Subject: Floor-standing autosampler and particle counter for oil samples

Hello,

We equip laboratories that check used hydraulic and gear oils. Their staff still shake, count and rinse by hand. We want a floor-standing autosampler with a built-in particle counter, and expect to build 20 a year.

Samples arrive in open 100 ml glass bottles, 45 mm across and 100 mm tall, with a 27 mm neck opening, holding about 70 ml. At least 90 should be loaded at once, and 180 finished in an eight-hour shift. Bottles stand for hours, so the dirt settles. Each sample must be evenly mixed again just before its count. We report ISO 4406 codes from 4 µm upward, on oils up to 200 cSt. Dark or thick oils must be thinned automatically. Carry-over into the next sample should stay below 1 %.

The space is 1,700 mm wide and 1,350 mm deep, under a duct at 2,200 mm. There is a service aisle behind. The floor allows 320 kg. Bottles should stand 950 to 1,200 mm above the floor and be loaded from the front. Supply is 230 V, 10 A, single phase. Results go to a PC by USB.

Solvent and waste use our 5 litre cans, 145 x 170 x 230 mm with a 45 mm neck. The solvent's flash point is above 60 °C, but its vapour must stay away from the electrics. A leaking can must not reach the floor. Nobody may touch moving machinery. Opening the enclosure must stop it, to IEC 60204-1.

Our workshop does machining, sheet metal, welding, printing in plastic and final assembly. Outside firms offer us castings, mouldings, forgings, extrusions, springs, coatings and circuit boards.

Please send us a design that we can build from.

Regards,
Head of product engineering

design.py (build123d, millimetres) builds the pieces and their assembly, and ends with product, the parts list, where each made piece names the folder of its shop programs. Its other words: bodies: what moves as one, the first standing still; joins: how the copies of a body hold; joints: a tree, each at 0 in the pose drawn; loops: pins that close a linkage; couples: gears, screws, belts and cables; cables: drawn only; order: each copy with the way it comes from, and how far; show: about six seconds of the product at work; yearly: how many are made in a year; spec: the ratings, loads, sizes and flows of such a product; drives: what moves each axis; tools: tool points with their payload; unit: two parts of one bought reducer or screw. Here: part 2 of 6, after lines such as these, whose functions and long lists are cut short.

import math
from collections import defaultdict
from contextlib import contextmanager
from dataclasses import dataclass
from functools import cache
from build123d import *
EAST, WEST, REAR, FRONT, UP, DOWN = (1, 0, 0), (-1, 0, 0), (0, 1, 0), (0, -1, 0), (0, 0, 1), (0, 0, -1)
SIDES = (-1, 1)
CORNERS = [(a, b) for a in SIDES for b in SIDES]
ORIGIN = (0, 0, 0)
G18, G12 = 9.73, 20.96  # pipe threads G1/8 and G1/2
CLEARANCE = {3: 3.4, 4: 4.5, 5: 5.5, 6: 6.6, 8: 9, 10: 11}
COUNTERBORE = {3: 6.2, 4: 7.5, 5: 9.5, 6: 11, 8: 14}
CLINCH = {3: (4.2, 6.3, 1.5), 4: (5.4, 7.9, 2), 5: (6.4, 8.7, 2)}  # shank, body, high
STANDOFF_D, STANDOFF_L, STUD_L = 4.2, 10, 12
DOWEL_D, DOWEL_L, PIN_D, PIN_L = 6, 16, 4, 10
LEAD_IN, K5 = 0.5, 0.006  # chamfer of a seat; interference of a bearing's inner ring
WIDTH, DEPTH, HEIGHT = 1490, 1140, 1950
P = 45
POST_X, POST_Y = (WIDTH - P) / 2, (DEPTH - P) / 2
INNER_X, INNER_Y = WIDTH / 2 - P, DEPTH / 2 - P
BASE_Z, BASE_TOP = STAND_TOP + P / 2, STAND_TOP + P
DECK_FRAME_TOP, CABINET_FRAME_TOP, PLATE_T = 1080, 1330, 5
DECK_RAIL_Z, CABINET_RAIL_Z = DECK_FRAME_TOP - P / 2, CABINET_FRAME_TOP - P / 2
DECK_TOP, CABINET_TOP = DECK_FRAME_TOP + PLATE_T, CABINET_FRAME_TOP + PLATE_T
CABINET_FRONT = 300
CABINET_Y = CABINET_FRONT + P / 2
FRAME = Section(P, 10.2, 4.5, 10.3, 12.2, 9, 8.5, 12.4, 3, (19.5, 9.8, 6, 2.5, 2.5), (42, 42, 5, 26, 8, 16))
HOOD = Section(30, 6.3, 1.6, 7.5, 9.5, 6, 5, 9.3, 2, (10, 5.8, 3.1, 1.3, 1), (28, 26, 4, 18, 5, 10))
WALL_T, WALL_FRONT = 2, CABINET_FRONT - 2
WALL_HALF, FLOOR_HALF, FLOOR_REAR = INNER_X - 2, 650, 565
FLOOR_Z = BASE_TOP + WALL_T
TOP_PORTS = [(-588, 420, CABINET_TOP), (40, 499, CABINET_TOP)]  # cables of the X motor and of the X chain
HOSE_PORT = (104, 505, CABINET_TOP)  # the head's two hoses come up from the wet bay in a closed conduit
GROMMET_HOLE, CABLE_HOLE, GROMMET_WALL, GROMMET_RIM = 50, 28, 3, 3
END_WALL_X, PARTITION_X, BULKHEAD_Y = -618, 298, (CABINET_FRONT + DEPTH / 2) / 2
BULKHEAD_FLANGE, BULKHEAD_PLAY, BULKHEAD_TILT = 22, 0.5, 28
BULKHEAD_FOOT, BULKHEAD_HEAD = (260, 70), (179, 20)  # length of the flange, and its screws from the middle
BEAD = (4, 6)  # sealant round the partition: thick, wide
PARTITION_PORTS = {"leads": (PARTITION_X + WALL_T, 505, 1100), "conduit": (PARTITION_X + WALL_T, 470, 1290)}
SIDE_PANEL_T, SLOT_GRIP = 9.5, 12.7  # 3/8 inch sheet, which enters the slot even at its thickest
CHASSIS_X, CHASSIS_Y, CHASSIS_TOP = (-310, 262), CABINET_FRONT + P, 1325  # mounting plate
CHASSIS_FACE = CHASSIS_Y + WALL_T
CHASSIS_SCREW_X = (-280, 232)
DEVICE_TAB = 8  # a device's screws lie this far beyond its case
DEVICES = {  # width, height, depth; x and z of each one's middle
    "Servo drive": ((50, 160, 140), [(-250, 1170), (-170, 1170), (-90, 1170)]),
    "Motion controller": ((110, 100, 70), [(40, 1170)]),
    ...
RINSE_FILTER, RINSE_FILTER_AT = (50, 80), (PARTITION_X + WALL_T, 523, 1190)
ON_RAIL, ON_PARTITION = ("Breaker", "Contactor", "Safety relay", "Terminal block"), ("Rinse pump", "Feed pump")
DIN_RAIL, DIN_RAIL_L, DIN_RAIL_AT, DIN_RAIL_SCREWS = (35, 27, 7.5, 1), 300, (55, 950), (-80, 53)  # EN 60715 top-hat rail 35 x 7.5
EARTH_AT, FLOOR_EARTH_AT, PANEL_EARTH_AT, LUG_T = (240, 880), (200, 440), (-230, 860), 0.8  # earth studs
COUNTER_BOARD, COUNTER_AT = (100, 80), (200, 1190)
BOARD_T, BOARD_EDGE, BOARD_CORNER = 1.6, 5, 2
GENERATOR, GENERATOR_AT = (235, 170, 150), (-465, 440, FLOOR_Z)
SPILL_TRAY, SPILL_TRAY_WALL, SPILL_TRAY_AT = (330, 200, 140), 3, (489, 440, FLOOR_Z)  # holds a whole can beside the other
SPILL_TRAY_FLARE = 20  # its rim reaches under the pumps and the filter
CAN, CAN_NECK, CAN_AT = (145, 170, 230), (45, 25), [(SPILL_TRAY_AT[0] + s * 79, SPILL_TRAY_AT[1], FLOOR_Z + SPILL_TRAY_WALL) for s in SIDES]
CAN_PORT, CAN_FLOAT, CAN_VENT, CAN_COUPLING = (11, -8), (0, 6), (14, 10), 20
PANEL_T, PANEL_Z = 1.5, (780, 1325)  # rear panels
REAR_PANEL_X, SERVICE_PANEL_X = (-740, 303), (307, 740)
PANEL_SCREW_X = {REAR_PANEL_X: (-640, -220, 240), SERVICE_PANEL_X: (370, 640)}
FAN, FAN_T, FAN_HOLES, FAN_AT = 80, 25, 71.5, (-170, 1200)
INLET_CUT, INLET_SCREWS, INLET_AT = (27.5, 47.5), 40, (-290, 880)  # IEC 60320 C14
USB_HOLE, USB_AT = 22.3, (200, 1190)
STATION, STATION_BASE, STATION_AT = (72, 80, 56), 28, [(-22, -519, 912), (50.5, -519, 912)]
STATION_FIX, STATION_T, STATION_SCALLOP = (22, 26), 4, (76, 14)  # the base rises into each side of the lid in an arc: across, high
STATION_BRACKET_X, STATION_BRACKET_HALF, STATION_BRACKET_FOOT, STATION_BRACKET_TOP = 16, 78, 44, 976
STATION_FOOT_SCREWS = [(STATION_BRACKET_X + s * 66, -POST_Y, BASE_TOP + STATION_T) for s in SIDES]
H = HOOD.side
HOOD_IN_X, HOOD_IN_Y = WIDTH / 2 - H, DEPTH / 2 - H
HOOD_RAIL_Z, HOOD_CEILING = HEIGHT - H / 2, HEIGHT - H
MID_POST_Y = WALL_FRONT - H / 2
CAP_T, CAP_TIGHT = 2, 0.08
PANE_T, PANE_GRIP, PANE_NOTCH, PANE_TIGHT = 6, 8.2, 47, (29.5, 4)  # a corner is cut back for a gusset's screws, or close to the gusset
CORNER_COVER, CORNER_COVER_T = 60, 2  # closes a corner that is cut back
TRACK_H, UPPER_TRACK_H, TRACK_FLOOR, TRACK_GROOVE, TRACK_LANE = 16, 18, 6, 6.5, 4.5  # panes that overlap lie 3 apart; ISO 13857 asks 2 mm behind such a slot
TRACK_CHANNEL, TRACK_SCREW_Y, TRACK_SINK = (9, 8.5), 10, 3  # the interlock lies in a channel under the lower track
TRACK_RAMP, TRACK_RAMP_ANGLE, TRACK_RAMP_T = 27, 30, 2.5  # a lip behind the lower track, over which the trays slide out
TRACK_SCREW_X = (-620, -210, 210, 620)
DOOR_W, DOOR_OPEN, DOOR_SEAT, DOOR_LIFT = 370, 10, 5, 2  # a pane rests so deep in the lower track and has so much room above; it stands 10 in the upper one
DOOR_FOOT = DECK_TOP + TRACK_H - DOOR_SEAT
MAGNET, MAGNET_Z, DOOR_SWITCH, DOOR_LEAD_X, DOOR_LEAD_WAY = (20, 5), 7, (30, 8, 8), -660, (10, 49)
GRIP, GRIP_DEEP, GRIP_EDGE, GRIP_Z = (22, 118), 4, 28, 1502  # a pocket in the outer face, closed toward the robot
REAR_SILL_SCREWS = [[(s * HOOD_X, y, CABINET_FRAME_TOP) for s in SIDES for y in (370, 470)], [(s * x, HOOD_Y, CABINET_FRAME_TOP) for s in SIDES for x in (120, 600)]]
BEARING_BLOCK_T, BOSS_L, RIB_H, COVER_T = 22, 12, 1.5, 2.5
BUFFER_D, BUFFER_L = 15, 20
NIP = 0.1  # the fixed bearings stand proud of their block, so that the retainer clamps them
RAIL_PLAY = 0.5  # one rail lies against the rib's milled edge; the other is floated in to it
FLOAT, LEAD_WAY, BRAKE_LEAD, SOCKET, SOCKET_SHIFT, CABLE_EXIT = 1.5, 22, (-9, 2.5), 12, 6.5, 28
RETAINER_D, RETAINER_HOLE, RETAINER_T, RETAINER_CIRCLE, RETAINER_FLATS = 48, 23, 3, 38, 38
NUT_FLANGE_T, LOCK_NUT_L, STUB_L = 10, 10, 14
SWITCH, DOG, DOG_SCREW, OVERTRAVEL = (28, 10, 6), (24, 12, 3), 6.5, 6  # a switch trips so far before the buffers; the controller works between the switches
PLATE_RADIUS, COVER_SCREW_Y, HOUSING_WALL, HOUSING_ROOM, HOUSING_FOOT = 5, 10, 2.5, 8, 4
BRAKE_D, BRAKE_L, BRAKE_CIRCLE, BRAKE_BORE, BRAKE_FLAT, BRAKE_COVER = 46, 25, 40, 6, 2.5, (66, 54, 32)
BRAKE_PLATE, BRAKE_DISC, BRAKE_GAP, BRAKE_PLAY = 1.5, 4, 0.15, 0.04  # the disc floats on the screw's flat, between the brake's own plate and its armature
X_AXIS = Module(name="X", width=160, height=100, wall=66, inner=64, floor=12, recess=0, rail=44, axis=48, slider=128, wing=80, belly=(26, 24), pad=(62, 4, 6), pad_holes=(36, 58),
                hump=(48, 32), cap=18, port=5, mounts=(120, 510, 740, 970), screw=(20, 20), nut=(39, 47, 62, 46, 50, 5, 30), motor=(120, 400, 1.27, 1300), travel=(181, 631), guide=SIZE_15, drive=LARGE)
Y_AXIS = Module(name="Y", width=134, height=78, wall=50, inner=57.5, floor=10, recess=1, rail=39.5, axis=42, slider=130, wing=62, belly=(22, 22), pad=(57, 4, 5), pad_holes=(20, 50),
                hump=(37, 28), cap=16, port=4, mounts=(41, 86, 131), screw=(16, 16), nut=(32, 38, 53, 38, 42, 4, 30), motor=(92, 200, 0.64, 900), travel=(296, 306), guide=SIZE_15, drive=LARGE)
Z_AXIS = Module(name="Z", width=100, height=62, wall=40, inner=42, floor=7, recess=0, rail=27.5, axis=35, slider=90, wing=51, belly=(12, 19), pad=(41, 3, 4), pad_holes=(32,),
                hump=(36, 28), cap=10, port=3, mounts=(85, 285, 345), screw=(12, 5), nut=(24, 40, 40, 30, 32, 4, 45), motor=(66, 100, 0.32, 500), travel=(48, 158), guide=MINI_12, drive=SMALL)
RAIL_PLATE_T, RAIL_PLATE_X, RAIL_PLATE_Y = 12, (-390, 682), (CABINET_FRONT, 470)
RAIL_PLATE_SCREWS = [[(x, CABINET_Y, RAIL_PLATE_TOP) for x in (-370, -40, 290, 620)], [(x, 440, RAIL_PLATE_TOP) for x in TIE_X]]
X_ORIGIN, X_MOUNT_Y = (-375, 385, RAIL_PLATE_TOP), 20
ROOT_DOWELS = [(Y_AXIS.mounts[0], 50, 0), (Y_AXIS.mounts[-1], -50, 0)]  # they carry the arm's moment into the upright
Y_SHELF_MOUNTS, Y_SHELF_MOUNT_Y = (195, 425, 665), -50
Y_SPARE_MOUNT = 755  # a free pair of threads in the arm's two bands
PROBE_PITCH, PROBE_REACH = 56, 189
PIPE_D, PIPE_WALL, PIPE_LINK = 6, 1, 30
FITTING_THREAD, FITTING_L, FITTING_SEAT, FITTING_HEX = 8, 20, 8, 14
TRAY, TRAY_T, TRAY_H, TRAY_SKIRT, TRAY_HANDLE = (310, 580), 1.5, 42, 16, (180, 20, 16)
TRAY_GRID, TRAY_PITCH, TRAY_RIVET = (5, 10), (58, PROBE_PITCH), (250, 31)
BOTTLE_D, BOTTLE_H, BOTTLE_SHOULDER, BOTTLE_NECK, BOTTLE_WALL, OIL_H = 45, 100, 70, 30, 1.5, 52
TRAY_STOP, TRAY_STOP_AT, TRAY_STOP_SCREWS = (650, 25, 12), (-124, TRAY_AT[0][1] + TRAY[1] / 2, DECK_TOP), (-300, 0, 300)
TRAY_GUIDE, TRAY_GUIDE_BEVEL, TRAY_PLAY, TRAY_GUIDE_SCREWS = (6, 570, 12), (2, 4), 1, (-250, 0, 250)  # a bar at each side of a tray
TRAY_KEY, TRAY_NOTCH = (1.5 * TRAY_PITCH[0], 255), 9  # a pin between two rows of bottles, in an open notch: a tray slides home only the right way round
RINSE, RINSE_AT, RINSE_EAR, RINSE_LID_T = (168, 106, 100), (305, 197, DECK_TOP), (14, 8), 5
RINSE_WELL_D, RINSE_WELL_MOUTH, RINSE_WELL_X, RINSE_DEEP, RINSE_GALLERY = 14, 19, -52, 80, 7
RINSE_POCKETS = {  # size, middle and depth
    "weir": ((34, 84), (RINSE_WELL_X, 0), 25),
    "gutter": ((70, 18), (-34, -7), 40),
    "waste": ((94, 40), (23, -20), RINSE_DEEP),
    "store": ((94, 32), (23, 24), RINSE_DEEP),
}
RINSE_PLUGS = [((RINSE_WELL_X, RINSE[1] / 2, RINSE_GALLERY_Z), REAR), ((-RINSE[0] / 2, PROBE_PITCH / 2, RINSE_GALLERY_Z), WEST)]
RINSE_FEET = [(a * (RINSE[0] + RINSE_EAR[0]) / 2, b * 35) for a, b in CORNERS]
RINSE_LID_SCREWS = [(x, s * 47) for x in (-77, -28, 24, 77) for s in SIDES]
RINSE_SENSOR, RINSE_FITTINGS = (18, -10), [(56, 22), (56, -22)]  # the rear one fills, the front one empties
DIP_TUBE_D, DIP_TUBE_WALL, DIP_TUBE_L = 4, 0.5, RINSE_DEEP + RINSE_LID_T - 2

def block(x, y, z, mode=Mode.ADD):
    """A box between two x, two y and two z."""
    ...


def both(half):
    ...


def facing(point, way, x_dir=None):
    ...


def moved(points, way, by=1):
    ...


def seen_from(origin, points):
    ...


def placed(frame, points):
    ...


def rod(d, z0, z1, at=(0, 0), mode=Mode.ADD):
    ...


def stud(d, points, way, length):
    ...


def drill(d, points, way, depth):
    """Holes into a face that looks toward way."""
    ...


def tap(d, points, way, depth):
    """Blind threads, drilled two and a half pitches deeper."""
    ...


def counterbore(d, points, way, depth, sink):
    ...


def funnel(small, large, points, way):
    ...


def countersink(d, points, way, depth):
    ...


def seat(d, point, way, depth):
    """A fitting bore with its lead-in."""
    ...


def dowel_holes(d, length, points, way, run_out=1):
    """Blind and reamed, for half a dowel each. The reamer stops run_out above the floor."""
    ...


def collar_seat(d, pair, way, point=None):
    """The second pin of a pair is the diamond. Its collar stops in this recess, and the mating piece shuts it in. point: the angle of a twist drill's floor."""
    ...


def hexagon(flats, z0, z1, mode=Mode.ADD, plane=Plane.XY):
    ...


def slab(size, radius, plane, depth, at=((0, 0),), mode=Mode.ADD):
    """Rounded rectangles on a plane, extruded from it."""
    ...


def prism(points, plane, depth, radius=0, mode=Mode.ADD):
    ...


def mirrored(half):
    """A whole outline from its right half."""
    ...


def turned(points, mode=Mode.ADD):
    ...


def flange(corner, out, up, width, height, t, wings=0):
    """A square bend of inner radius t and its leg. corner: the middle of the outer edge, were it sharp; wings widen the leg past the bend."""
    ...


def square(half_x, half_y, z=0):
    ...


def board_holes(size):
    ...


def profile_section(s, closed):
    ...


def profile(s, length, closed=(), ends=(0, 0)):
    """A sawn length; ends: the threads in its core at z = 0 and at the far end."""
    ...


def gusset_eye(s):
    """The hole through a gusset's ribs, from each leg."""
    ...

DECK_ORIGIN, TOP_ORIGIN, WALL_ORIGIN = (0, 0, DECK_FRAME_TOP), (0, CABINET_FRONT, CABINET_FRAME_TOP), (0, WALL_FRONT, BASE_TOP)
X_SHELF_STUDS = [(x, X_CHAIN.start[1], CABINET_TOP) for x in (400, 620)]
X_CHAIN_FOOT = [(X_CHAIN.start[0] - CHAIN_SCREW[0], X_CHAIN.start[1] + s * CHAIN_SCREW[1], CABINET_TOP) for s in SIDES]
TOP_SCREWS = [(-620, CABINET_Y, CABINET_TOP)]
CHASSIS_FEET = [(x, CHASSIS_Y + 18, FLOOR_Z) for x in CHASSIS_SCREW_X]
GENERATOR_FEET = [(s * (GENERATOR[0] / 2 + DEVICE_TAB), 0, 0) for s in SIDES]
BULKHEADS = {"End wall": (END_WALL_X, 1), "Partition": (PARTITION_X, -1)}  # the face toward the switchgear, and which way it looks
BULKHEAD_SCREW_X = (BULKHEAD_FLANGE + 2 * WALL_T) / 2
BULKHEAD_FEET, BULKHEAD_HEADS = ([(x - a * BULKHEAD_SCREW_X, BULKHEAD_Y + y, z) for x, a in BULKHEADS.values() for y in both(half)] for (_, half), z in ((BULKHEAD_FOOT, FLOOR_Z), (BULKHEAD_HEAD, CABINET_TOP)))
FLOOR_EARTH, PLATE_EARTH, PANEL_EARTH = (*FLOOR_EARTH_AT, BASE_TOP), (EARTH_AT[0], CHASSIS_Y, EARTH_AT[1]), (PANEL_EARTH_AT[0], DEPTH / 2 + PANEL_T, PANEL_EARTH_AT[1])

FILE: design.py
def make_cabinet_top():
    with BuildPart() as top:
        block(both(WIDTH / 2), (0, DEPTH / 2 - CABINET_FRONT), (0, PLATE_T))
        drill(GROMMET_HOLE, seen_from(TOP_ORIGIN, TOP_PORTS), UP, PLATE_T)
        drill(CABLE_HOLE, seen_from(TOP_ORIGIN, [HOSE_PORT]), UP, PLATE_T)
        countersink(4, seen_from(TOP_ORIGIN, BULKHEAD_HEADS), UP, PLATE_T)
        drill(CLEARANCE[6], seen_from(TOP_ORIGIN, moved(sum(RAIL_PLATE_SCREWS, []), DOWN, RAIL_PLATE_T)), UP, PLATE_T)
        drill(CLEARANCE[4], seen_from(TOP_ORIGIN, X_SHELF_STUDS), UP, PLATE_T)
        drill(4, seen_from(TOP_ORIGIN, X_CHAIN_FOOT), UP, PLATE_T)
        countersink(5, seen_from(TOP_ORIGIN, TOP_SCREWS), UP, PLATE_T)
        countersink(5, seen_from(TOP_ORIGIN, sum(REAR_SILL_SCREWS, [])), DOWN, PLATE_T)
    return top.part


def bulkhead_frame(name):
    x, a = BULKHEADS[name]
    return facing((x, BULKHEAD_Y, FLOOR_Z), UP, (a, 0, 0))


def make_end_wall():
    """Its tongue reaches up between the cabinet's two top rails."""
    t, high, half = WALL_T, CABINET_FRAME_TOP - FLOOR_Z, DEPTH / 2 - BULKHEAD_Y - BULKHEAD_PLAY
    with BuildPart() as wall:
        block((-t, 0), both(half), (2 * t, high - P - BULKHEAD_PLAY))
        block((-t, 0), both(half - P), (2 * t, high - 2 * t))
        for z, way, (length, screws_y), d in ((0, DOWN, BULKHEAD_FOOT, CLEARANCE[4]), (high, UP, BULKHEAD_HEAD, CLINCH[4][0])):
            flange((0, 0, z), way, WEST, length, BULKHEAD_FLANGE, t)
            drill(d, [(-BULKHEAD_SCREW_X, y, z) for y in both(screws_y)], way, t)
    return wall.part


def make_partition():
    local = lambda points: placed(bulkhead_frame("Partition").inverse(), points)
    with BuildPart() as partition:
        add(make_end_wall())
        drill(CLINCH[4][0], local(PARTITION_NUTS), WEST, WALL_T)
        drill(CABLE_HOLE, local(PARTITION_PORTS.values()), WEST, WALL_T)
    return partition.part


def make_partition_seal():
    """Gunned round the partition's dry face and into the slots of the two top rails. The waxed rear panel closes on it."""
    thick, wide = BEAD
    with BuildPart() as seal:
        with BuildSketch(Plane.YZ) as bead:
            with Locations((CABINET_FRONT, FLOOR_Z)):
                Rectangle(DEPTH / 2 - CABINET_FRONT, CABINET_FRAME_TOP - FLOOR_Z, align=Align.MIN)
            fillet(bead.vertices().group_by(Axis.X)[0].sort_by(Axis.Y)[0], WALL_T)
            with Locations((FLOOR_REAR, BASE_TOP)):
                Rectangle(DEPTH / 2 - FLOOR_REAR, WALL_T, align=Align.MIN)
            half, under = DEPTH / 2 - BULKHEAD_Y - wide, CABINET_FRAME_TOP - P - wide
            with Locations((BULKHEAD_Y, 0)):
                Polygon(*mirrored([(half, FLOOR_Z + wide), (half, under), (half - P, under), (half - P, CABINET_FRAME_TOP - wide)]), align=None, mode=Mode.SUBTRACT)
            with Locations((CABINET_Y, CABINET_RAIL_Z), (POST_Y, CABINET_RAIL_Z)):
                add(profile_section(FRAME, ()), mode=Mode.SUBTRACT)
        extrude(bead.sketch.faces().sort_by(SortBy.AREA)[-1], -thick, dir=EAST)
    return seal.part


def make_side_panel():
    with BuildPart() as panel:
        slab((INNER_Y - CABINET_FRONT - P + 2 * SLOT_GRIP, CABINET_FRAME_TOP - P - BASE_TOP + 2 * SLOT_GRIP), 3, Plane.XY, SIDE_PANEL_T)
    return panel.part


def panel_screws(span):
    return [(x, z) for x in PANEL_SCREW_X[span] for z in (BASE_Z, CABINET_RAIL_Z)]


def rear_sheet(span):
    """A rear panel, lying flat: its x is the machine's, its y the height, its underside the outside."""
    with BuildPart() as panel:
        slab((span[1] - span[0], PANEL_Z[1] - PANEL_Z[0]), 3, Plane.XY, PANEL_T, [(sum(span) / 2, sum(PANEL_Z) / 2)])
        drill(CLEARANCE[5], [(x, z, 0) for x, z in panel_screws(span)], DOWN, PANEL_T)
    return panel.part


def make_rear_panel():
    with BuildPart() as panel:
        add(rear_sheet(REAR_PANEL_X))
        slab((60, 6), 3, Plane.XY, PANEL_T, [(FAN_AT[0], FAN_AT[1] + 10 * k) for k in range(-3, 4)], Mode.SUBTRACT)
        slab((100, 6), 3, Plane.XY, PANEL_T, [(x, 860 + 14 * k) for x in (-520, 120) for k in range(6)], Mode.SUBTRACT)
        drill(CLEARANCE[4], moved(square(FAN_HOLES / 2, FAN_HOLES / 2), (*FAN_AT, 0)), DOWN, PANEL_T)
        slab(INLET_CUT, 1, Plane.XY, PANEL_T, [INLET_AT], Mode.SUBTRACT)
        drill(CLEARANCE[3], [(INLET_AT[0] + s * INLET_SCREWS / 2, INLET_AT[1], 0) for s in SIDES], DOWN, PANEL_T)
        drill(4, [(*PANEL_EARTH_AT, 0)], DOWN, PANEL_T)
        drill(USB_HOLE, [(*USB_AT, 0)], DOWN, PANEL_T)
    return panel.part


def make_service_panel():
    with BuildPart() as panel:
        add(rear_sheet(SERVICE_PANEL_X))
        slab((100, 25), 12, Plane.XY, PANEL_T, [(sum(SERVICE_PANEL_X) / 2, 1220)], Mode.SUBTRACT)
        slab((100, 6), 3, Plane.XY, PANEL_T, [(x, 846 + 14 * k) for x in (420, 620) for k in range(6)], Mode.SUBTRACT)
    return panel.part


def device_places(name):
    if name in ON_PARTITION:
        return [facing((PARTITION_X + WALL_T, y, z), EAST, REAR) for y, z in DEVICES[name][1]]
    return [facing((x, CHASSIS_FACE, z), REAR, WEST) for x, z in DEVICES[name][1]]


def lug_holes(high):
    return [(0, y, 0) for y in both(high / 2 + DEVICE_TAB)]


def device_screws(name):
    return [p for place in device_places(name) for p in placed(place, lug_holes(DEVICES[name][0][1]))]


CHASSIS_ORIGIN = (0, CHASSIS_Y, FLOOR_Z)
CHASSIS_SCREWS = [(x, CHASSIS_FACE, CABINET_RAIL_Z) for x in CHASSIS_SCREW_X]
DIN_RAIL_POINTS = [(DIN_RAIL_AT[0] + x, CHASSIS_FACE, DIN_RAIL_AT[1]) for x in DIN_RAIL_SCREWS]
ON_PLATE = [name for name in DEVICES if name not in ON_RAIL + ON_PARTITION]
PLATE_NUTS = DIN_RAIL_POINTS + [p for name in ON_PLATE for p in device_screws(name)]
RINSE_FILTER_FRAME = facing(RINSE_FILTER_AT, EAST, REAR)
RINSE_FILTER_LUGS = [(x, 0, 0) for x in both(RINSE_FILTER[0] / 2 + DEVICE_TAB)]
PARTITION_NUTS = [p for name in ON_PARTITION for p in device_screws(name)] + placed(RINSE_FILTER_FRAME, RINSE_FILTER_LUGS)
COUNTER_POSTS = [(COUNTER_AT[0] + a, CHASSIS_Y, COUNTER_AT[1] + b) for a, b, _ in board_holes(COUNTER_BOARD)]


def make_mounting_plate():
    t = WALL_T
    with BuildPart() as plate:
        block(CHASSIS_X, (0, t), (2 * t, CHASSIS_TOP - FLOOR_Z))
        flange((sum(CHASSIS_X) / 2, 0, 0), DOWN, REAR, CHASSIS_X[1] - CHASSIS_X[0], 28, t)
        drill(CLEARANCE[4], seen_from(CHASSIS_ORIGIN, CHASSIS_FEET), DOWN, t)
        drill(CLEARANCE[5], seen_from(CHASSIS_ORIGIN, CHASSIS_SCREWS), REAR, t)
        drill(CLINCH[4][0], seen_from(CHASSIS_ORIGIN, PLATE_NUTS), REAR, t)
        drill(4, seen_from(CHASSIS_ORIGIN, [PLATE_EARTH]), FRONT, t)
        drill(STANDOFF_D, seen_from(CHASSIS_ORIGIN, COUNTER_POSTS), FRONT, t)
    return plate.part


def make_din_rail():
    wide, foot, high, t = DIN_RAIL
    half = [(foot / 2, 0), (foot / 2, high - t), (wide / 2, high - t), (wide / 2, high), (foot / 2 - t, high), (foot / 2 - t, t)]
    with BuildPart() as rail:
        prism(mirrored(half), Plane.YZ.offset(-DIN_RAIL_L / 2), DIN_RAIL_L)
        drill(CLEARANCE[4], [(x, 0, 0) for x in DIN_RAIL_SCREWS], DOWN, t)
    return rail.part


def terminals(name, side):
    """Along a unit's lower (-1) or upper (1) end."""
    wide, high, deep = DEVICES[name][0]
    return [(8 * (k - (wide // 10 - 1) / 2), side * (high / 2 - 6), deep - 8) for k in range(wide // 10)]


def make_device(name):
    """A bought unit in the cabinet: a case with two lugs or a rail clip, a row of terminals at each end, and cooling slots if it is deep."""
    wide, high, deep = DEVICES[name][0]
    with BuildPart() as device:
        slab((wide, high), 2, Plane.XY, deep)
        if name in ON_RAIL:
            rail, foot, top, t = DIN_RAIL
            for across, low, up in ((high, 0, 2), (foot + 1, 0, top), (rail, top - t, top)):
                block(both(wide / 2), both(across / 2), (low, up), Mode.SUBTRACT)
        else:
            slab((16, high + 4 * DEVICE_TAB), 3, Plane.XY, 3)
            drill(CLEARANCE[4], lug_holes(high), DOWN, 3)
        for s in SIDES:
            block(both(wide / 2), (s * (high / 2 - 12), s * high / 2), (deep - 8, deep), Mode.SUBTRACT)
            drill(4, terminals(name, s), UP, 3)
        slab((0.6 * wide, 0.25 * high), 1, Plane.XY.offset(deep), 3)
        for k in range(5) if deep > 120 else ():
            block((wide / 2 - 8, wide / 2), both(high / 2), (12 + 14 * k, 20 + 14 * k), Mode.SUBTRACT)
    return device.part


def make_rinse_filter():
    d, long = RINSE_FILTER
    with BuildPart() as capsule:
        slab((d + 3.5 * DEVICE_TAB, 16), 3, Plane.XY, 3)
        stud(d, [(0, -long / 2, d / 2 + 1)], REAR, long)
        drill(CLEARANCE[4], RINSE_FILTER_LUGS, DOWN, 3)
        for s in SIDES:
            stud(PIPE_D + 4, [(0, s * long / 2, d / 2 + 1)], (0, s, 0), 14)
    return capsule.part


def make_spill_tray():
    (wide, deep, high), t = SPILL_TRAY, SPILL_TRAY_WALL
    with BuildPart() as tray:
        for inset, mode in ((0, Mode.ADD), (t, Mode.SUBTRACT)):
            with BuildSketch(Plane.XY.offset(inset)) as floor:
                RectangleRounded(wide - 2 * inset, deep - 2 * inset, 12 - inset)
            extrude(floor.sketch, high - inset, taper=-math.degrees(math.atan(SPILL_TRAY_FLARE / high)), mode=mode)
    return tray.part


def make_thumb_screw():
    with BuildPart() as screw:
        rod(5, -12, 0)
        rod(16, 0, 6)
        chamfer(screw.edges().group_by(Axis.Z)[-1], 0.5)
    return screw.part


def make_earth_lug():
    with BuildPart() as lug:
        rod(8, 0, LUG_T)
        block((-9, 0), both(2), (0, LUG_T))
        stud(4.4, [(-8, 0, 2.2)], WEST, 9)
        drill(4.3, [ORIGIN], DOWN, LUG_T)
    return lug.part


def make_generator():
    wide, deep, high = GENERATOR
    with BuildPart() as generator:
        prism([(-deep / 2, 0), (deep / 2, 0), (deep / 2, 0.4 * high), (0.2 * deep, high), (-deep / 2, high)], Plane.YZ.offset(-wide / 2), wide, 4)
        slab((wide + 4 * DEVICE_TAB, 30), 3, Plane.XY, 3)
        drill(CLEARANCE[4], GENERATOR_FEET, DOWN, 3)
    return generator.part


def make_can():
    wide, deep, high = CAN
    with BuildPart() as can:
        slab((wide, deep), 20, Plane.XY, high)
        rod(CAN_NECK[0], high, high + CAN_NECK[1])
        slab((wide - 4, deep - 4), 18, Plane.XY.offset(2), high - 4, mode=Mode.SUBTRACT)
        rod(CAN_NECK[0] - 6, high - 2, high + CAN_NECK[1], mode=Mode.SUBTRACT)
    return can.part


def can_cap(tubes, level, vent):
    """A tight screw cap with two quick couplings, their tubes so long, a float switch so far down, and an air valve or carbon filter so high."""
    ports = [(x, CAN_PORT[1], 4) for x in both(CAN_PORT[0])]
    with BuildPart() as cap:
        rod(CAN_NECK[0] + 7, -16, 4)
        rod(CAN_NECK[0], -16, 0, mode=Mode.SUBTRACT)
        rod(8, -level - 18, 0, CAN_FLOAT)
        rod(22, -level - 13, 12 - level, CAN_FLOAT)
        rod(14, 4, 4 + vent, CAN_VENT)
        stud(PIPE_D + 2, ports, DOWN, tubes)
        stud(PIPE_D + 7, ports, UP, CAN_COUPLING)
        drill(PIPE_D, moved(ports, UP, CAN_COUPLING), UP, tubes + CAN_COUPLING)
    return cap.part


def make_supply_cap():
    return can_cap(CAN[2] + CAN_NECK[1] - 4, CAN[2] - 20, 20)


def make_waste_cap():
    return can_cap(CAN_NECK[1] + 15, CAN_NECK[1] + 40, 60)


def make_fan():
    with BuildPart() as fan:
        slab((FAN, FAN), 4, Plane.XY, FAN_T)
        Hole(FAN / 2 - 2)
        rod(32, 0, FAN_T - 2)
        with PolarLocations(0, 7), Locations(Location((FAN / 4 + 5, 0, FAN_T / 2), (50, 0, 0))):
            Box(FAN / 4 + 2, 18, 1.2)
        block(both(FAN / 2 - 1), both(2), (0, 2.5))
        drill(CLEARANCE[4], square(FAN_HOLES / 2, FAN_HOLES / 2), DOWN, FAN_T)
    return fan.part


def make_mains_inlet():
    with BuildPart() as inlet:
        slab((31, 51.5), 2, Plane.XY, 3)
        slab((50, 12), 5, Plane.XY, 3)
        slab((INLET_CUT[0] - 0.4, INLET_CUT[1] - 0.4), 2, Plane.XY, -28)
        prism(mirrored([(12, -22), (12, -10), (7, -5)]), Plane.XY.offset(-14), 17, mode=Mode.SUBTRACT)
        slab((19, 12), 1, Plane.XY.offset(3), 2, [(0, 14)])
        drill(CLEARANCE[3], [(s * INLET_SCREWS / 2, 0, 3) for s in SIDES], UP, 3)
    return inlet.part


def make_usb_socket():
    with BuildPart() as socket:
        rod(28, 0, 3)
        rod(22, -24, 0)
        block(both(4.2), both(3.9), (-8, 3), Mode.SUBTRACT)
    return socket.part


def make_usb_nut():
    with BuildPart() as nut:
        hexagon(27, 0, 5)
        Hole(11)
    return nut.part


def bare_board(size):
    with BuildPart() as board:
        slab(size, BOARD_CORNER, Plane.XY, BOARD_T)
        drill(3.2, board_holes(size), DOWN, BOARD_T)
    return board.part


def make_counter_board():
    return bare_board(COUNTER_BOARD)


# Stop and reset buttons
STATION_ORIGIN = (STATION_BRACKET_X, STATION_AT[0][1] + STATION_T, BASE_TOP)
STATION_SCREWS = [(x + s * STATION_FIX[0], y + STATION_T, z + s * STATION_FIX[1]) for x, y, z in STATION_AT for s in SIDES]


def make_station_bracket():
    t = STATION_T
    with BuildPart() as bracket:
        block(both(STATION_BRACKET_HALF), (-t, 0), (2 * t, STATION_BRACKET_TOP - BASE_TOP))
        flange(ORIGIN, DOWN, FRONT, 2 * STATION_BRACKET_HALF, STATION_BRACKET_FOOT, t)
        drill(CLEARANCE[5], seen_from(STATION_ORIGIN, STATION_FOOT_SCREWS), UP, t)
        drill(CLEARANCE[4], seen_from(STATION_ORIGIN, STATION_SCREWS), REAR, t)
    return bracket.part


def station_scallop():
    across, high = STATION_SCALLOP
    with BuildPart() as scallop:
        stud(across, [(-STATION[0] / 2, 0, STATION_BASE + high - across / 2)], EAST, STATION[0])
        block(both(STATION[0] / 2), both(STATION[1] / 2), (STATION_BASE, STATION[2]), Mode.INTERSECT)
    return scallop.part


def make_station_base():
    wide, high, _ = STATION
    fixing = [(s * STATION_FIX[0], s * STATION_FIX[1], 0) for s in SIDES]
    with BuildPart() as base:
        slab((wide, high), 5, Plane.XY, STATION_BASE)
        add(station_scallop())
        slab((wide - 6, high - 6), 3, Plane.XY.offset(3), STATION[2], mode=Mode.SUBTRACT)
        for s in SIDES:  # knock-outs
            drill(20, [(s * wide / 2, 0, STATION_BASE - 6)], (s, 0, 0), 1)
        stud(10, fixing, UP, 10)
        drill(4, fixing, DOWN, 8)
        drill(20, [(0, high / 2, STATION_BASE / 2)], REAR, 3)
    return base.part


def make_station_lid():
    wide, high, deep = STATION
    with BuildPart() as lid:
        slab((wide, high), 5, Plane.XY.offset(STATION_BASE), deep - STATION_BASE)
        fillet(lid.edges().group_by(Axis.Z)[-1], 2)
        slab((wide - 6, high - 6), 3, Plane.XY.offset(STATION_BASE), deep - STATION_BASE - 4, mode=Mode.SUBTRACT)
        add(station_scallop(), mode=Mode.SUBTRACT)
        drill(22.3, [(0, 0, deep)], UP, 4)
        heads = square(wide / 2 - 9, high / 2 - 12, deep - 3)
        drill(7, moved(heads, UP, 3), UP, 3)
        stud(5.5, heads, UP, 1.8)
    return lid.part


def make_stop_button():
    z = STATION[2]
    with BuildPart() as button:
        turned([(0, z - 30), (11.1, z - 30), (11.1, z), (15, z), (15, z + 14), (19, z + 18), (19, z + 34), (15, z + 40), (0, z + 42)])
    return button.part


def make_reset_bezel():
    z = STATION[2]
    with BuildPart() as bezel:
        turned([(0, z - 30), (11.1, z - 30), (11.1, z), (15, z), (15, z + 8), (13, z + 11), (11.5, z + 11), (11.5, z + 3), (0, z + 3)])
    return bezel.part


def make_reset_button():
    with BuildPart() as button:
        rod(22.8, STATION[2] + 3, STATION[2] + 15)
        fillet(button.edges().group_by(Axis.Z)[-1], 2)
    return button.part


def make_gland():
    with BuildPart() as gland:
        rod(20, -8, 0)
        hexagon(24, 0, 5)
        rod(20, 5, 9)
        hexagon(24, 9, 20)
        turned([(0, 20), (11.5, 20), (7, 26), (0, 26)])
        Hole(3.6)
    return gland.part


# Hood
def make_hood_front_post():
    length = HEIGHT - CAP_T - DECK_TOP
    with BuildPart() as post:
        add(profile(HOOD, length, (0, 1, 2)))
        counterbore(6, [(0, H / 2, z) for z in (H / 2, length + CAP_T - H / 2)], REAR, H, H / 2 - HOOD.floor + 0.5)
    return post.part


def make_hood_mid_post():
    return profile(HOOD, HOOD_CEILING - DECK_TOP, (0,))


def make_hood_rear_post():
    return profile(HOOD, HEIGHT - CAP_T - CABINET_TOP, (0, 1))


def make_hood_mullion():
    return profile(HOOD, HOOD_CEILING - CABINET_TOP, (0,))


def make_hood_long_rail():
    return profile(HOOD, 2 * HOOD_IN_X, (0, 1))


def make_hood_side_rail():
    return profile(HOOD, 2 * HOOD_IN_Y, (0, 1), (6, 6))


def make_roof_bar():
    return profile(HOOD, 2 * HOOD_IN_Y, (0,))


def make_side_sill():
    return profile(HOOD, MID_POST_Y - H / 2 + HOOD_IN_Y, (0,), (6, 0))


def make_short_sill():
    return profile(HOOD, HOOD_IN_Y - WALL_FRONT, (0,))


def make_rear_sill():
    return profile(HOOD, HOOD_IN_X - H / 2, (0,))


def make_post_cap():
    with BuildPart() as cap:
        slab((H, H), HOOD.radius, Plane.XY, CAP_T)
        rod(HOOD.core + CAP_TIGHT, -5, 0)
    return cap.part


def make_screw_cap():
    with BuildPart() as cap:
        rod(COUNTERBORE[6] + CAP_TIGHT, -4, 0)
        drill(8, [(0, 0, -4)], DOWN, 3)
    return cap.part


def door_track(high, groove):
    with BuildPart() as track:
        block(both(HOOD_IN_X), both(H / 2), (0, high))
        for y in both(TRACK_LANE):
            block(both(HOOD_IN_X), (y - TRACK_GROOVE / 2, y + TRACK_GROOVE / 2), (high - groove, high), Mode.SUBTRACT)
    return track.part


def make_lower_track():
    slope, drop = math.tan(math.radians(TRACK_RAMP_ANGLE)), TRACK_RAMP_T / math.cos(math.radians(TRACK_RAMP_ANGLE))
    ramp = [(0, TRACK_H), (0, TRACK_H - drop), ((TRACK_H - drop) / slope, 0), (TRACK_RAMP, 0), (TRACK_RAMP, TRACK_H - slope * TRACK_RAMP)]
    with BuildPart() as track:
        add(door_track(TRACK_H, DOOR_SEAT))
        prism([(H / 2 + y, z) for y, z in ramp], Plane.YZ.offset(-HOOD_IN_X), 2 * HOOD_IN_X)
        block(both(HOOD_IN_X), both(TRACK_CHANNEL[0] / 2), (0, TRACK_CHANNEL[1]), Mode.SUBTRACT)
        tap(4, [(x, TRACK_SCREW_Y, 0) for x in TRACK_SCREW_X], DOWN, 8)
    return track.part


def make_upper_track():
    """Its screws' heads lie below the grooves."""
    heads = [(x, 0, UPPER_TRACK_H) for x in TRACK_SCREW_X]
    with BuildPart() as track:
        add(door_track(UPPER_TRACK_H, UPPER_TRACK_H - TRACK_FLOOR))
        drill(CLEARANCE[5], heads, UP, UPPER_TRACK_H)
        drill(COUNTERBORE[6], heads, UP, UPPER_TRACK_H - TRACK_FLOOR + TRACK_SINK)
    return track.part


def make_door_switch():
    with BuildPart() as switch:
        slab(DOOR_SWITCH[:2], 1, Plane.XY, DOOR_SWITCH[2])
    return switch.part


def make_door_magnet():
    with BuildPart() as magnet:
        Box(MAGNET[0], MAGNET[1], MAGNET[1])
    return magnet.part


def pane(wide, high, sides=SIDES, last=1):
    """A pane for an opening of this size, with gussets at the sides named. Those at its last edge go in after it."""
    plane, (long, short) = Plane.XY.offset(-PANE_T / 2), PANE_TIGHT
    tight = [(-H, -H), (long, -H), (long, short), (short, long), (-H, long)]
    with BuildPart() as sheet:
        slab((wide + 2 * PANE_GRIP, high + 2 * PANE_GRIP), 1, plane, PANE_T)
        for a in sides:
            slab((2 * PANE_NOTCH, 2 * PANE_NOTCH), 5, plane, PANE_T, [(a * wide / 2, last * high / 2)], Mode.SUBTRACT)
            prism([(a * (wide / 2 - x), last * (y - high / 2)) for x, y in tight], plane, PANE_T, 2, Mode.SUBTRACT)
    return sheet.part

def make_side_pane():
    return pane(MID_POST_Y - H / 2 + HOOD_IN_Y, HOOD_CEILING - DECK_TOP - H, sides=(1,))


def make_small_pane():
    return pane(HOOD_IN_Y - WALL_FRONT, HOOD_CEILING - CABINET_TOP - H)


def make_rear_pane():
    return pane(HOOD_IN_X - H / 2, HOOD_CEILING - CABINET_TOP - H)


def make_roof_pane():
    return pane(HOOD_IN_X - H / 2, 2 * HOOD_IN_Y, last=-1)


def make_corner_cover():
    eye = gusset_eye(HOOD)
    with BuildPart() as cover:
        slab((CORNER_COVER, CORNER_COVER), 3, Plane.XY, CORNER_COVER_T, [(CORNER_COVER / 2, CORNER_COVER / 2)])
        drill(CLEARANCE[3], [(eye, eye, 0)], DOWN, CORNER_COVER_T)
    return cover.part


def make_door():
    high = HOOD_CEILING - TRACK_FLOOR - DOOR_LIFT - DOOR_FOOT
    with BuildPart() as door:
        slab((DOOR_W, high), 2, Plane.XY.offset(-PANE_T / 2), PANE_T, [(0, high / 2)])
        slab(GRIP, GRIP[0] / 2, Plane.XY.offset(PANE_T / 2), -GRIP_DEEP, [(x, GRIP_Z - DOOR_FOOT) for x in both(DOOR_W / 2 - GRIP_EDGE)], Mode.SUBTRACT)
        slab((MAGNET[0] + 2, MAGNET[1] + 0.2), 1, Plane.XY.offset(-PANE_T / 2), PANE_T, [(0, MAGNET_Z)], Mode.SUBTRACT)
    return door.part


# Trays and rinse block
def bottle_places():
    return [((i - (TRAY_GRID[0] - 1) / 2) * TRAY_PITCH[0], (k - (TRAY_GRID[1] - 1) / 2) * TRAY_PITCH[1], 0) for i in range(TRAY_GRID[0]) for k in range(TRAY_GRID[1])]


def tray_rivets(side):
    return [(side * TRAY[0] / 2, y, TRAY_RIVET[1]) for y in both(TRAY_RIVET[0])]


def make_tray_base():
    half, t = TRAY[0] / 2, TRAY_T
    with BuildPart() as tray:
        block(both(half - 2 * t), both(TRAY[1] / 2), (0, t))
        for s in SIDES:
            flange((s * half, 0, 0), (s, 0, 0), UP, TRAY[1], TRAY_H, t)
            drill(3.1, tray_rivets(s), (s, 0, 0), t)
        slab(TRAY_HANDLE[:2], 6, Plane.YZ.offset(-half), 2 * half, [(0, TRAY_HANDLE[2] + 2)], Mode.SUBTRACT)
        slab((TRAY_NOTCH, TRAY[1] - 2 * TRAY_KEY[1] + TRAY_NOTCH), TRAY_NOTCH / 2, Plane.XY, t, [(TRAY_KEY[0], TRAY[1] / 2)], Mode.SUBTRACT)
    return tray.part


def make_tray_top():
    """Two fingers under its front skirt pull the tray out along the deck."""
    half, end, t = TRAY[0] / 2 - TRAY_T, TRAY[1] / 2, TRAY_T
    with BuildPart() as top:
        block(both(half - 2 * t), both(end - 2 * t), (TRAY_H - t, TRAY_H))
        for s in SIDES:
            flange((s * half, 0, TRAY_H), (s, 0, 0), DOWN, 2 * end - 4 * t, TRAY_SKIRT, t)
            flange((0, s * end, TRAY_H), (0, s, 0), DOWN, 2 * half - 4 * t, TRAY_SKIRT - 2, t)
            drill(3.1, tray_rivets(s), (s, 0, 0), 2 * t)
        drill(BOTTLE_D + 1, moved(bottle_places(), UP, TRAY_H), UP, t)
    return top.part


def make_bottle():
    body, neck, t = BOTTLE_D / 2, BOTTLE_NECK / 2, BOTTLE_WALL
    with BuildPart() as bottle:
        turned([(0, 0), (body, 0), (body, BOTTLE_SHOULDER), (neck, BOTTLE_SHOULDER + 8), (neck, BOTTLE_H), (neck - t, BOTTLE_H), (neck - t, BOTTLE_SHOULDER + 7), (body - t, BOTTLE_SHOULDER - 1), (body - t, t), (0, t)])
    return bottle.part


def make_oil():
    with BuildPart() as oil:
        rod(BOTTLE_D - 2 * BOTTLE_WALL, BOTTLE_WALL, OIL_H)
        rod(PIPE_D + 1, 2 * BOTTLE_WALL, OIL_H, mode=Mode.SUBTRACT)
    return oil.part


def make_tray_stop():
    length, wide, high = TRAY_STOP
    with BuildPart() as stop:
        block(both(length / 2), (0, wide), (0, high))
        counterbore(4, [(x, wide / 2, high) for x in TRAY_STOP_SCREWS], UP, high, 5)
    return stop.part


def tray_guide_outline():
    (wide, _, high), (across, down) = TRAY_GUIDE, TRAY_GUIDE_BEVEL
    return mirrored([(wide / 2, 0), (wide / 2, high - down), (wide / 2 - across, high)])


def make_tray_guide():
    with BuildPart() as guide:
        prism(tray_guide_outline(), Plane.XZ.offset(-TRAY_GUIDE[1] / 2), TRAY_GUIDE[1])
        tap(3, [(0, y, 0) for y in TRAY_GUIDE_SCREWS], DOWN, 6)
    return guide.part


def make_rinse_block():
    """Clean solvent goes from the store through two galleries, and rises round each probe in a well of 8 ml. It spills over the weir into the gutter and the waste chamber."""
    length, wide, high = RINSE
    with BuildPart() as rinse:
        slab((length + 2 * RINSE_EAR[0], wide), 2, Plane.XY, RINSE_EAR[1])
        block(both(length / 2), both(wide / 2), (0, high))
        for size, middle, deep in RINSE_POCKETS.values():
            slab(size, 12, Plane.XY.offset(high), -deep, [middle], Mode.SUBTRACT)
        drill(RINSE_WELL_D, [(RINSE_WELL_X, y, high) for y in both(PROBE_PITCH / 2)], UP, RINSE_DEEP)
        funnel(RINSE_WELL_D, RINSE_WELL_MOUTH, [(RINSE_WELL_X, y, high - RINSE_POCKETS["weir"][2]) for y in both(PROBE_PITCH / 2)], UP)
        with Locations(*[facing((RINSE_WELL_X, y, high - RINSE_DEEP), DOWN) for y in both(PROBE_PITCH / 2)]):  # the drill's point of 140 degrees
            Cone(RINSE_WELL_D / 2, 0, RINSE_WELL_D / 2 * math.tan(math.radians(20)), align=(Align.CENTER, Align.CENTER, Align.MIN), mode=Mode.SUBTRACT)
        for (point, way), reach in zip(RINSE_PLUGS, ((wide + PROBE_PITCH) / 2, length / 2 - 16)):
            tap(G18, [point], way, FITTING_THREAD + 2)
            drill(RINSE_GALLERY, [point], way, reach)
        drill(CLEARANCE[4], [(*p, 0) for p in RINSE_FEET], DOWN, RINSE_EAR[1])
        tap(4, [(*p, high) for p in RINSE_LID_SCREWS], UP, 13)
    return rinse.part


def make_screw_plug():
    with BuildPart() as plug:
        rod(G18, -FITTING_THREAD, 0)
        rod(14, 0, 3)
        hexagon(5, -2, 3, Mode.SUBTRACT)
    return plug.part


def make_rinse_lid():
    with BuildPart() as lid:
        slab(RINSE[:2], 2, Plane.XY, RINSE_LID_T)
        slab((24, PROBE_PITCH + 24), 12, Plane.XY, RINSE_LID_T, [(RINSE_WELL_X, 0)], Mode.SUBTRACT)
        drill(CLEARANCE[4], [(*p, 0) for p in RINSE_LID_SCREWS], DOWN, RINSE_LID_T)
        drill(G18, [(*p, RINSE_LID_T) for p in [RINSE_SENSOR, *RINSE_FITTINGS]], UP, RINSE_LID_T)
    return lid.part


def make_dip_tube():
    with BuildPart() as tube:
        rod(DIP_TUBE_D, -DIP_TUBE_L, 0)
        Hole(DIP_TUBE_D / 2 - DIP_TUBE_WALL)
    return tube.part


def make_level_sensor():
    with BuildPart() as sensor:
        rod(8, -40, -8)
        rod(G18, -8, 0)
        hexagon(22, 0, 8)
        rod(24, 8, 34)
        rod(8, 34, 42)
    return sensor.part


# The three modules: hole patterns
def rail_holes(m):
    count = int((m.rail_length - 12) // m.guide.pitch) + 1
    return [(k - (count - 1) / 2) * m.guide.pitch for k in range(count)]


def block_places(m):
    """From the slider's middle."""
    return square(m.slider / 2 - m.guide.block[0] / 2 - 1, m.rail, m.floor)


def block_holes(m):
    return [(x + a, y + b, m.wing) for x, y, _ in block_places(m) for a, b, _ in square(m.guide.holes[0] / 2, m.guide.holes[1] / 2)]


def block_screw_seat(m):
    return m.seat + m.guide.bolt - m.guide.holes[2] + 0.5


def pad_holes(m):
    return [(a * x, b * (m.pad[0] + m.width / 2) / 2, m.top) for x in m.pad_holes for a, b in CORNERS]


def pad_dowels(m):
    return [(0, s * (m.pad[0] + m.width / 2) / 2, m.top) for s in SIDES]


def round_axis(m, x, circle, angle=45):
    """Four screws about the ball screw's axis."""
    return [(x, a * circle / 2 * math.cos(math.radians(angle)), m.axis + b * circle / 2 * math.sin(math.radians(angle))) for a, b in CORNERS]


def ports(m, x):
    return [(x, s * m.wall_middle, z) for s in SIDES for z in (8, m.wall - 8)]


def end_pins(m, x):
    """They set the motor plate and the end cap on the screw's axis."""
    return [(x, s * (m.rail - m.guide.width / 2 - 6), (m.recess + m.rib) / 2) for s in SIDES]


def buffers(m, x):
    return [(x, s * (m.nut[2] / 2 + BUFFER_D / 2 + 1.5), m.seat + 13) for s in SIDES]


def block_bolts(m, x, z):
    return [(x, s * (m.rail - m.guide.width / 2 - 6), z) for s in SIDES]


def switch_places(m):
    inset = BUFFER_L + m.slider / 2 + OVERTRAVEL - DOG[0] / 2
    return [(x, 0, m.rib) for x in (m.block_end + inset, m.length - inset)]


def dog_screws(z):
    return [(x, 0, z) for x in both(DOG_SCREW)]


def mounts(m):
    return [(x, s * X_MOUNT_Y, m.rib) if m is X_AXIS else (x, s * m.wall_middle, 0) for x in m.mounts for s in SIDES]


def housing_screws(m, x):
    """The Y motor's cover hangs by its upper side."""
    side, middle = m.width / 2 - 6, m.wall / 2
    return [(x, side, middle + 6 * s) if m is Y_AXIS else (x, s * side, middle) for s in SIDES]


def lead_hole(m, x):
    return x, -(m.drive.flange / 2 + 7), m.rib + 8


def motor_outline(m, inset=0):
    half, shoulder = m.width / 2 - inset, m.cover - inset
    return mirrored([(half, inset), (half, m.wall - inset), (shoulder, m.wall + 6 - inset), (shoulder - 8, m.height - inset)])


def cable_exit(m):
    """Where the cables leave the motor cover, from its mouth, and which way."""
    end, side = m.motor[0] + HOUSING_ROOM, -m.drive.flange / 2 - 3
    return ((28 - end, side, 0), DOWN) if m is Y_AXIS else ((-end, side, m.axis + 2), WEST)


def motor_sockets(m):
    """Encoder and power, in the motor's own coordinates."""
    return [(-m.drive.flange / 2 - 3, s * SOCKET_SHIFT, 20 + 10 * s - m.motor[0]) for s in SIDES]


def brake_screws(x):
    return [(x, BRAKE_CIRCLE / 2 * math.cos(math.radians(a)), Z_AXIS.axis + BRAKE_CIRCLE / 2 * math.sin(math.radians(a))) for a in (30, 150, 270)]


def brake_cover_screws(x):
    return [(x, s * (BRAKE_COVER[0] / 2 + 5), Z_AXIS.wall / 2) for s in SIDES]


# The three modules: made pieces
def channel_section(m):
    half, rib = m.width / 2, m.rail - m.guide.width / 2
    with BuildSketch(Plane.YZ) as section:
        Polygon(*mirrored([(half, 0), (half, m.wall - 1), (half - 1, m.wall), (m.inner, m.wall), (m.inner, m.floor), (rib, m.floor), (rib, m.rib)]), align=None)
        with Locations((rib, m.rib)):
            Rectangle(2 * RAIL_PLAY, 2 * RIB_H, mode=Mode.SUBTRACT)
        with Locations(*[(s * half, round(f * m.wall)) for s in SIDES for f in (0.38, 0.62)]):
            Rectangle(4, 4, mode=Mode.SUBTRACT)
        if m.recess:
            Rectangle(2 * rib, 2 * m.recess, mode=Mode.SUBTRACT)
        if half - m.inner > 12:
            with Locations(*[(s * (m.wall_middle - 1), m.wall / 2) for s in SIDES]):
                RectangleRounded(7, m.wall - 32, 2, mode=Mode.SUBTRACT)
    return section.sketch


def make_channel(m):
    """Its underside, rail seats, rib, inner walls and ends are milled."""
    with BuildPart() as channel:
        extrude(channel_section(m), m.length, dir=EAST)
        drill(m.guide.thread, [(m.rail_middle + x, s * m.rail, m.floor) for x in rail_holes(m) for s in SIDES], UP, m.floor)
        drill(3, switch_places(m), UP, m.rib)
        countersink(m.drive.thread, block_bolts(m, m.drive.gap + BEARING_BLOCK_T / 2, m.recess), DOWN, m.rib - m.recess)
        for x, way in ((0, WEST), (m.length, EAST)):
            tap(m.port, ports(m, x), way, 12)
            dowel_holes(PIN_D, PIN_L, end_pins(m, x), way, run_out=0.1)
            collar_seat(PIN_D, end_pins(m, x), way, point=118)
        if m is X_AXIS:
            drill(CLEARANCE[6], mounts(m), UP, m.rib)
        else:
            tap(m.pad[2], mounts(m), DOWN, 2 * m.pad[2])
        if m is Y_AXIS:
            drill(4, [(x, Y_SHELF_MOUNT_Y, 0) for x in Y_SHELF_MOUNTS], DOWN, m.floor)
            drill(DOWEL_D, ROOT_DOWELS, DOWN, m.floor)
            drill(4, [(Y_SPARE_MOUNT, y, 0) for y in both(Y_SHELF_MOUNT_Y)], DOWN, m.floor)
    return channel.part


def cover_screws(m):
    return [(x, s * COVER_SCREW_Y, m.height) for x in (m.drive.gap + BEARING_BLOCK_T / 2, m.length - BOSS_L / 2) for s in SIDES]


def make_module_cover(m):
    skirt, half, t = m.wing + 2, m.cover, COVER_T
    slope = (m.height - skirt) / 2
    outside = [(half, skirt), (half, m.height - slope), (half - 2 * slope, m.height)]
    inside = [(half - 2 * slope - 0.6, m.height - t), (half - t, m.height - slope - 1.5), (half - t, skirt)]
    with BuildPart() as cover:
        prism([*mirrored(outside), *[(-a, b) for a, b in reversed(inside)], *inside], Plane.YZ, m.length)
        drill(CLEARANCE[3], cover_screws(m), UP, t)
    return cover.part


def make_slider(m):
    half, body, end = m.width / 2, m.inner - 1.5, m.slider / 2
    with BuildPart() as slider:
        prism(mirrored([m.belly, (m.belly[0], m.seat), (body, m.seat), (body, m.wall + 2), (half, m.wall + 2), (half, m.top), (m.pad[0], m.top), (m.pad[0], m.wing)]), Plane.YZ.offset(-end), m.slider)
        drill(m.screw[0] + 3, [(-end, 0, m.axis)], WEST, m.slider)
        seat(m.nut[0], (-end, 0, m.axis), WEST, m.nut[1] - NUT_FLANGE_T + 1)
        tap(m.nut[5], round_axis(m, -end, m.nut[4], m.nut[6]), WEST, 2 * m.nut[5] + 2)
        counterbore(m.guide.thread, block_holes(m), UP, m.wing - m.seat, m.wing - block_screw_seat(m))
        tap(m.pad[2], pad_holes(m), UP, 2 * m.pad[2] + 3)
        tap(3, dog_screws(m.belly[1]), DOWN, 6)
        if m is not Z_AXIS:
            dowel_holes(DOWEL_D, DOWEL_L, pad_dowels(m), UP)
            collar_seat(DOWEL_D, pad_dowels(m), UP)
    return slider.part


def make_switch_dog():
    """Steel, which the limit switches sense; it passes 1.5 above them."""
    with BuildPart() as dog:
        slab(DOG[:2], 1, Plane.XY, DOG[2])
        countersink(3, dog_screws(0), DOWN, DOG[2])
    return dog.part


def make_bearing_block(m):
    half, t, top = m.inner - 0.1, BEARING_BLOCK_T, m.height - COVER_T
    _, outside, wide, _ = m.drive.fixed
    with BuildPart() as housing:
        prism(mirrored([(half, m.rib), (half, m.wing - 2), (RETAINER_D / 2 + 4, m.wing), (RETAINER_D / 2 - 4, top)]), Plane.YZ.offset(NIP), t - NIP, PLATE_RADIUS)
        slab((LEAD_WAY, 12), PLATE_RADIUS, Plane.YZ, t, [(0, m.rib)], Mode.SUBTRACT)  # way for the switches' leads
        drill(outside - 4.5, [(0, 0, m.axis)], WEST, t)
        seat(outside, (NIP, 0, m.axis), WEST, 2 * wide - NIP)
        tap(3, round_axis(m, NIP, RETAINER_CIRCLE), WEST, 8)
        tap(4, buffers(m, t), EAST, 11)
        tap(m.drive.thread, block_bolts(m, t / 2, m.rib), DOWN, 10)
        tap(3, [(t / 2, s * COVER_SCREW_Y, top) for s in SIDES], UP, 7)
    return housing.part


def make_retainer():
    with BuildPart() as retainer:
        rod(RETAINER_D, 0, RETAINER_T)
        block(both(RETAINER_D), both(RETAINER_FLATS / 2), (0, RETAINER_T), Mode.INTERSECT)  # the leads pass under its flat
        Hole(RETAINER_HOLE / 2)
        with PolarLocations(RETAINER_CIRCLE / 2, 4, 45):
            Hole(CLEARANCE[3] / 2)
    return retainer.part


def make_motor_plate(m):
    t = m.drive.plate
    with BuildPart() as plate:
        prism(motor_outline(m), Plane.YZ, -t, PLATE_RADIUS)
        seat(m.drive.pilot, (-t, 0, m.axis), WEST, t)
        drill(m.drive.thread, round_axis(m, -t, m.drive.circle), WEST, t)
        counterbore(m.port, ports(m, -t), WEST, t, t - 6)
        drill(3, housing_screws(m, -t), WEST, t)
        drill(9, [lead_hole(m, -t)], WEST, t)
        dowel_holes(PIN_D, PIN_L, end_pins(m, 0), EAST)
    return plate.part


def make_end_cap(m):
    half, top = m.width / 2, m.height - COVER_T
    _, outside, wide, _ = m.drive.floating
    low = m.axis - outside / 2 - 5
    with BuildPart() as cap:
        prism(mirrored([(half, 0), (half, m.wall), (m.hump[0], m.wall + 3), (m.hump[1], m.height)]), Plane.YZ, m.cap, PLATE_RADIUS)
        slab((outside + 12, top - low), 3, Plane.YZ, -BOSS_L, [(0, (top + low) / 2)])
        seat(outside, (-BOSS_L, 0, m.axis), WEST, wide + 1 + FLOAT)
        drill(outside - 6, [(-BOSS_L, 0, m.axis)], WEST, wide + 2 + FLOAT)
        dowel_holes(PIN_D, PIN_L, end_pins(m, 0), WEST)
        counterbore(m.port, ports(m, m.cap), EAST, m.cap, m.cap - 6)
        tap(4, buffers(m, 0), WEST, min(11, m.cap - 4))
        tap(3, [(-BOSS_L / 2, s * COVER_SCREW_Y, top) for s in SIDES], UP, 7)
        if m is Z_AXIS:
            drill(11, [(m.cap, 0, m.axis)], EAST, m.cap + BOSS_L)
            tap(3, brake_screws(m.cap) + brake_cover_screws(m.cap), EAST, 7)
            drill(5, [(m.cap, BRAKE_LEAD[0], m.rib + BRAKE_LEAD[1])], EAST, m.cap)
    return cap.part


def make_motor_cover(m):
    length, t = m.motor[0] + HOUSING_ROOM, HOUSING_WALL
    notches, (mouth, way) = [(math.copysign(m.width / 2, y), z) for _, y, z in housing_screws(m, 0)], cable_exit(m)
    with BuildPart() as cover:
        prism(motor_outline(m), Plane.YZ, -length, PLATE_RADIUS)
        prism(motor_outline(m, t), Plane.YZ, t - length, PLATE_RADIUS - t, Mode.SUBTRACT)
        with BuildSketch(Plane.YZ):  # walls of the two screws' channels
            with Locations(*notches):
                RectangleRounded(22 + 2 * t, 10 + 2 * t, 4)
            Rectangle(m.width, 2 * m.height, mode=Mode.INTERSECT)
        extrude(amount=-length)
        slab((22, 10), 3, Plane.YZ.offset(-HOUSING_FOOT), -length, notches, Mode.SUBTRACT)
        drill(CLEARANCE[3], housing_screws(m, 0), EAST, HOUSING_FOOT)
        drill(CABLE_EXIT, [mouth], way, t)
        if m is Y_AXIS:  # open underneath, so that it lifts off in front of the rear pane
            block((t - length, 0), (-m.width / 2, 12 - m.cover), (t, m.height), Mode.SUBTRACT)
            block((mouth[0] - CABLE_EXIT / 2, mouth[0] + CABLE_EXIT / 2), (-m.width / 2, mouth[1]), (0, t), Mode.SUBTRACT)
    return cover.part


def make_brake_cover():
    wide, high, deep = BRAKE_COVER
    middle = [(0, Z_AXIS.axis - 3)]
    with BuildPart() as cover:
        slab((wide, high + 4), 5, Plane.YZ, deep, middle)
        chamfer(cover.edges().group_by(Axis.X)[-1], 2)
        slab((wide + 18, 12), 3, Plane.YZ, HOUSING_FOOT, [(0, Z_AXIS.wall / 2)])
        slab((wide - 4, high), 3, Plane.YZ, deep - 3, middle, Mode.SUBTRACT)
        drill(CLEARANCE[3], brake_cover_screws(0), WEST, HOUSING_FOOT)
    return cover.part


# The three modules: bought units
def rail_bar(g, length, play):
    w, n, h = g.width / 2 + play, g.waist / 2 + play, g.high
    with BuildPart() as bar:
        prism(mirrored([(w, -play), (w, 0.45 * h), (n, 0.58 * h), (n, 0.68 * h), (w, 0.8 * h), (w, h + play)]), Plane.YZ.offset(-length / 2), length)
    return bar.part


def make_guide_rail(m):
    g = m.guide
    with BuildPart() as rail:
        add(rail_bar(g, m.rail_length, 0))
        counterbore(g.thread, [(x, 0, g.high) for x in rail_holes(m)], UP, g.high, g.sink)
    return rail.part


def make_guide_block(g):
    length, steel, wide = g.block
    with BuildPart() as carriage:
        block(both(steel / 2), both(wide / 2), (g.gap, g.top))
        block(both(length / 2), both(wide / 2 - 0.5), (g.gap, g.top - 1))  # end caps with the wipers, and the oil stores that feed them for 5000 km
        add(rail_bar(g, length, 0.05), mode=Mode.SUBTRACT)
        drill(g.thread, square(g.holes[0] / 2, g.holes[1] / 2, g.top), UP, g.holes[2])
    return carriage.part


def screw_stations(m):
    """Along the screw from its fixed shoulder: the lock nut's thread, the ball thread, and the floating bearing's shoulder."""
    wide = m.drive.fixed[2]
    shoulder = m.length - BOSS_L + 1 - m.drive.gap - 2 * wide
    return (-2 * wide - LOCK_NUT_L - 1, -2 * wide), (BEARING_BLOCK_T - 2 * wide + 1, shoulder - 3), shoulder


def make_ball_screw(m):
    (start, _), thread, shoulder = screw_stations(m)
    d, journal, tail = m.screw[0], m.drive.fixed[0], m.drive.floating[0]
    with BuildPart() as screw:
        rod(m.drive.stub, start - STUB_L, start)
        rod(journal, start, 0)
        rod(min(d, journal + 4), 0, thread[0])
        rod(d, *thread)
        rod(min(d, tail + 4), thread[1], shoulder)
        rod(tail + K5, shoulder, shoulder + m.drive.floating[2] + 1)
        brake = shoulder + BOSS_L + m.cap - 1
        if m is Z_AXIS:
            rod(BRAKE_BORE - BRAKE_PLAY, shoulder, brake + 10)
        ends = screw.edges().filter_by(GeomType.CIRCLE).sort_by(Axis.Z)
        chamfer([ends[0], ends[-1]], LEAD_IN)
        if m is Z_AXIS:
            block((BRAKE_FLAT - BRAKE_PLAY, d), both(d), (brake, brake + 10), Mode.SUBTRACT)
    return screw.part


def make_ball_nut(m):
    body, length, across, flats, circle, d, angle = m.nut
    with BuildPart() as nut:
        rod(across, -NUT_FLANGE_T, 0)
        block(both(across), both(flats / 2), (-NUT_FLANGE_T, 0), Mode.INTERSECT)
        rod(body - 0.02, 0, length - NUT_FLANGE_T)
        Hole(m.screw[0] / 2 + 0.05)
        drill(CLEARANCE[d], [(y, z - m.axis, 0) for _, y, z in round_axis(m, 0, circle, angle)], UP, NUT_FLANGE_T)
    return nut.part


def make_inner_ring(bearing):
    with BuildPart() as ring:
        rod(bearing[3], 0, bearing[2])
        Hole(bearing[0] / 2)
    return ring.part


def make_outer_ring(bearing):
    with BuildPart() as ring:
        rod(bearing[1], 0, bearing[2])
        chamfer(ring.edges().filter_by(GeomType.CIRCLE), 0.3)
        Hole(bearing[3] / 2 + 0.05)
    return ring.part


def make_lock_nut(drive):
    with BuildPart() as nut:
        rod(drive.fixed[3] - 0.6, -4, 0)
        hexagon(drive.fixed[0] + 7, -LOCK_NUT_L, -4)
        Hole(drive.fixed[0] / 2)
    return nut.part
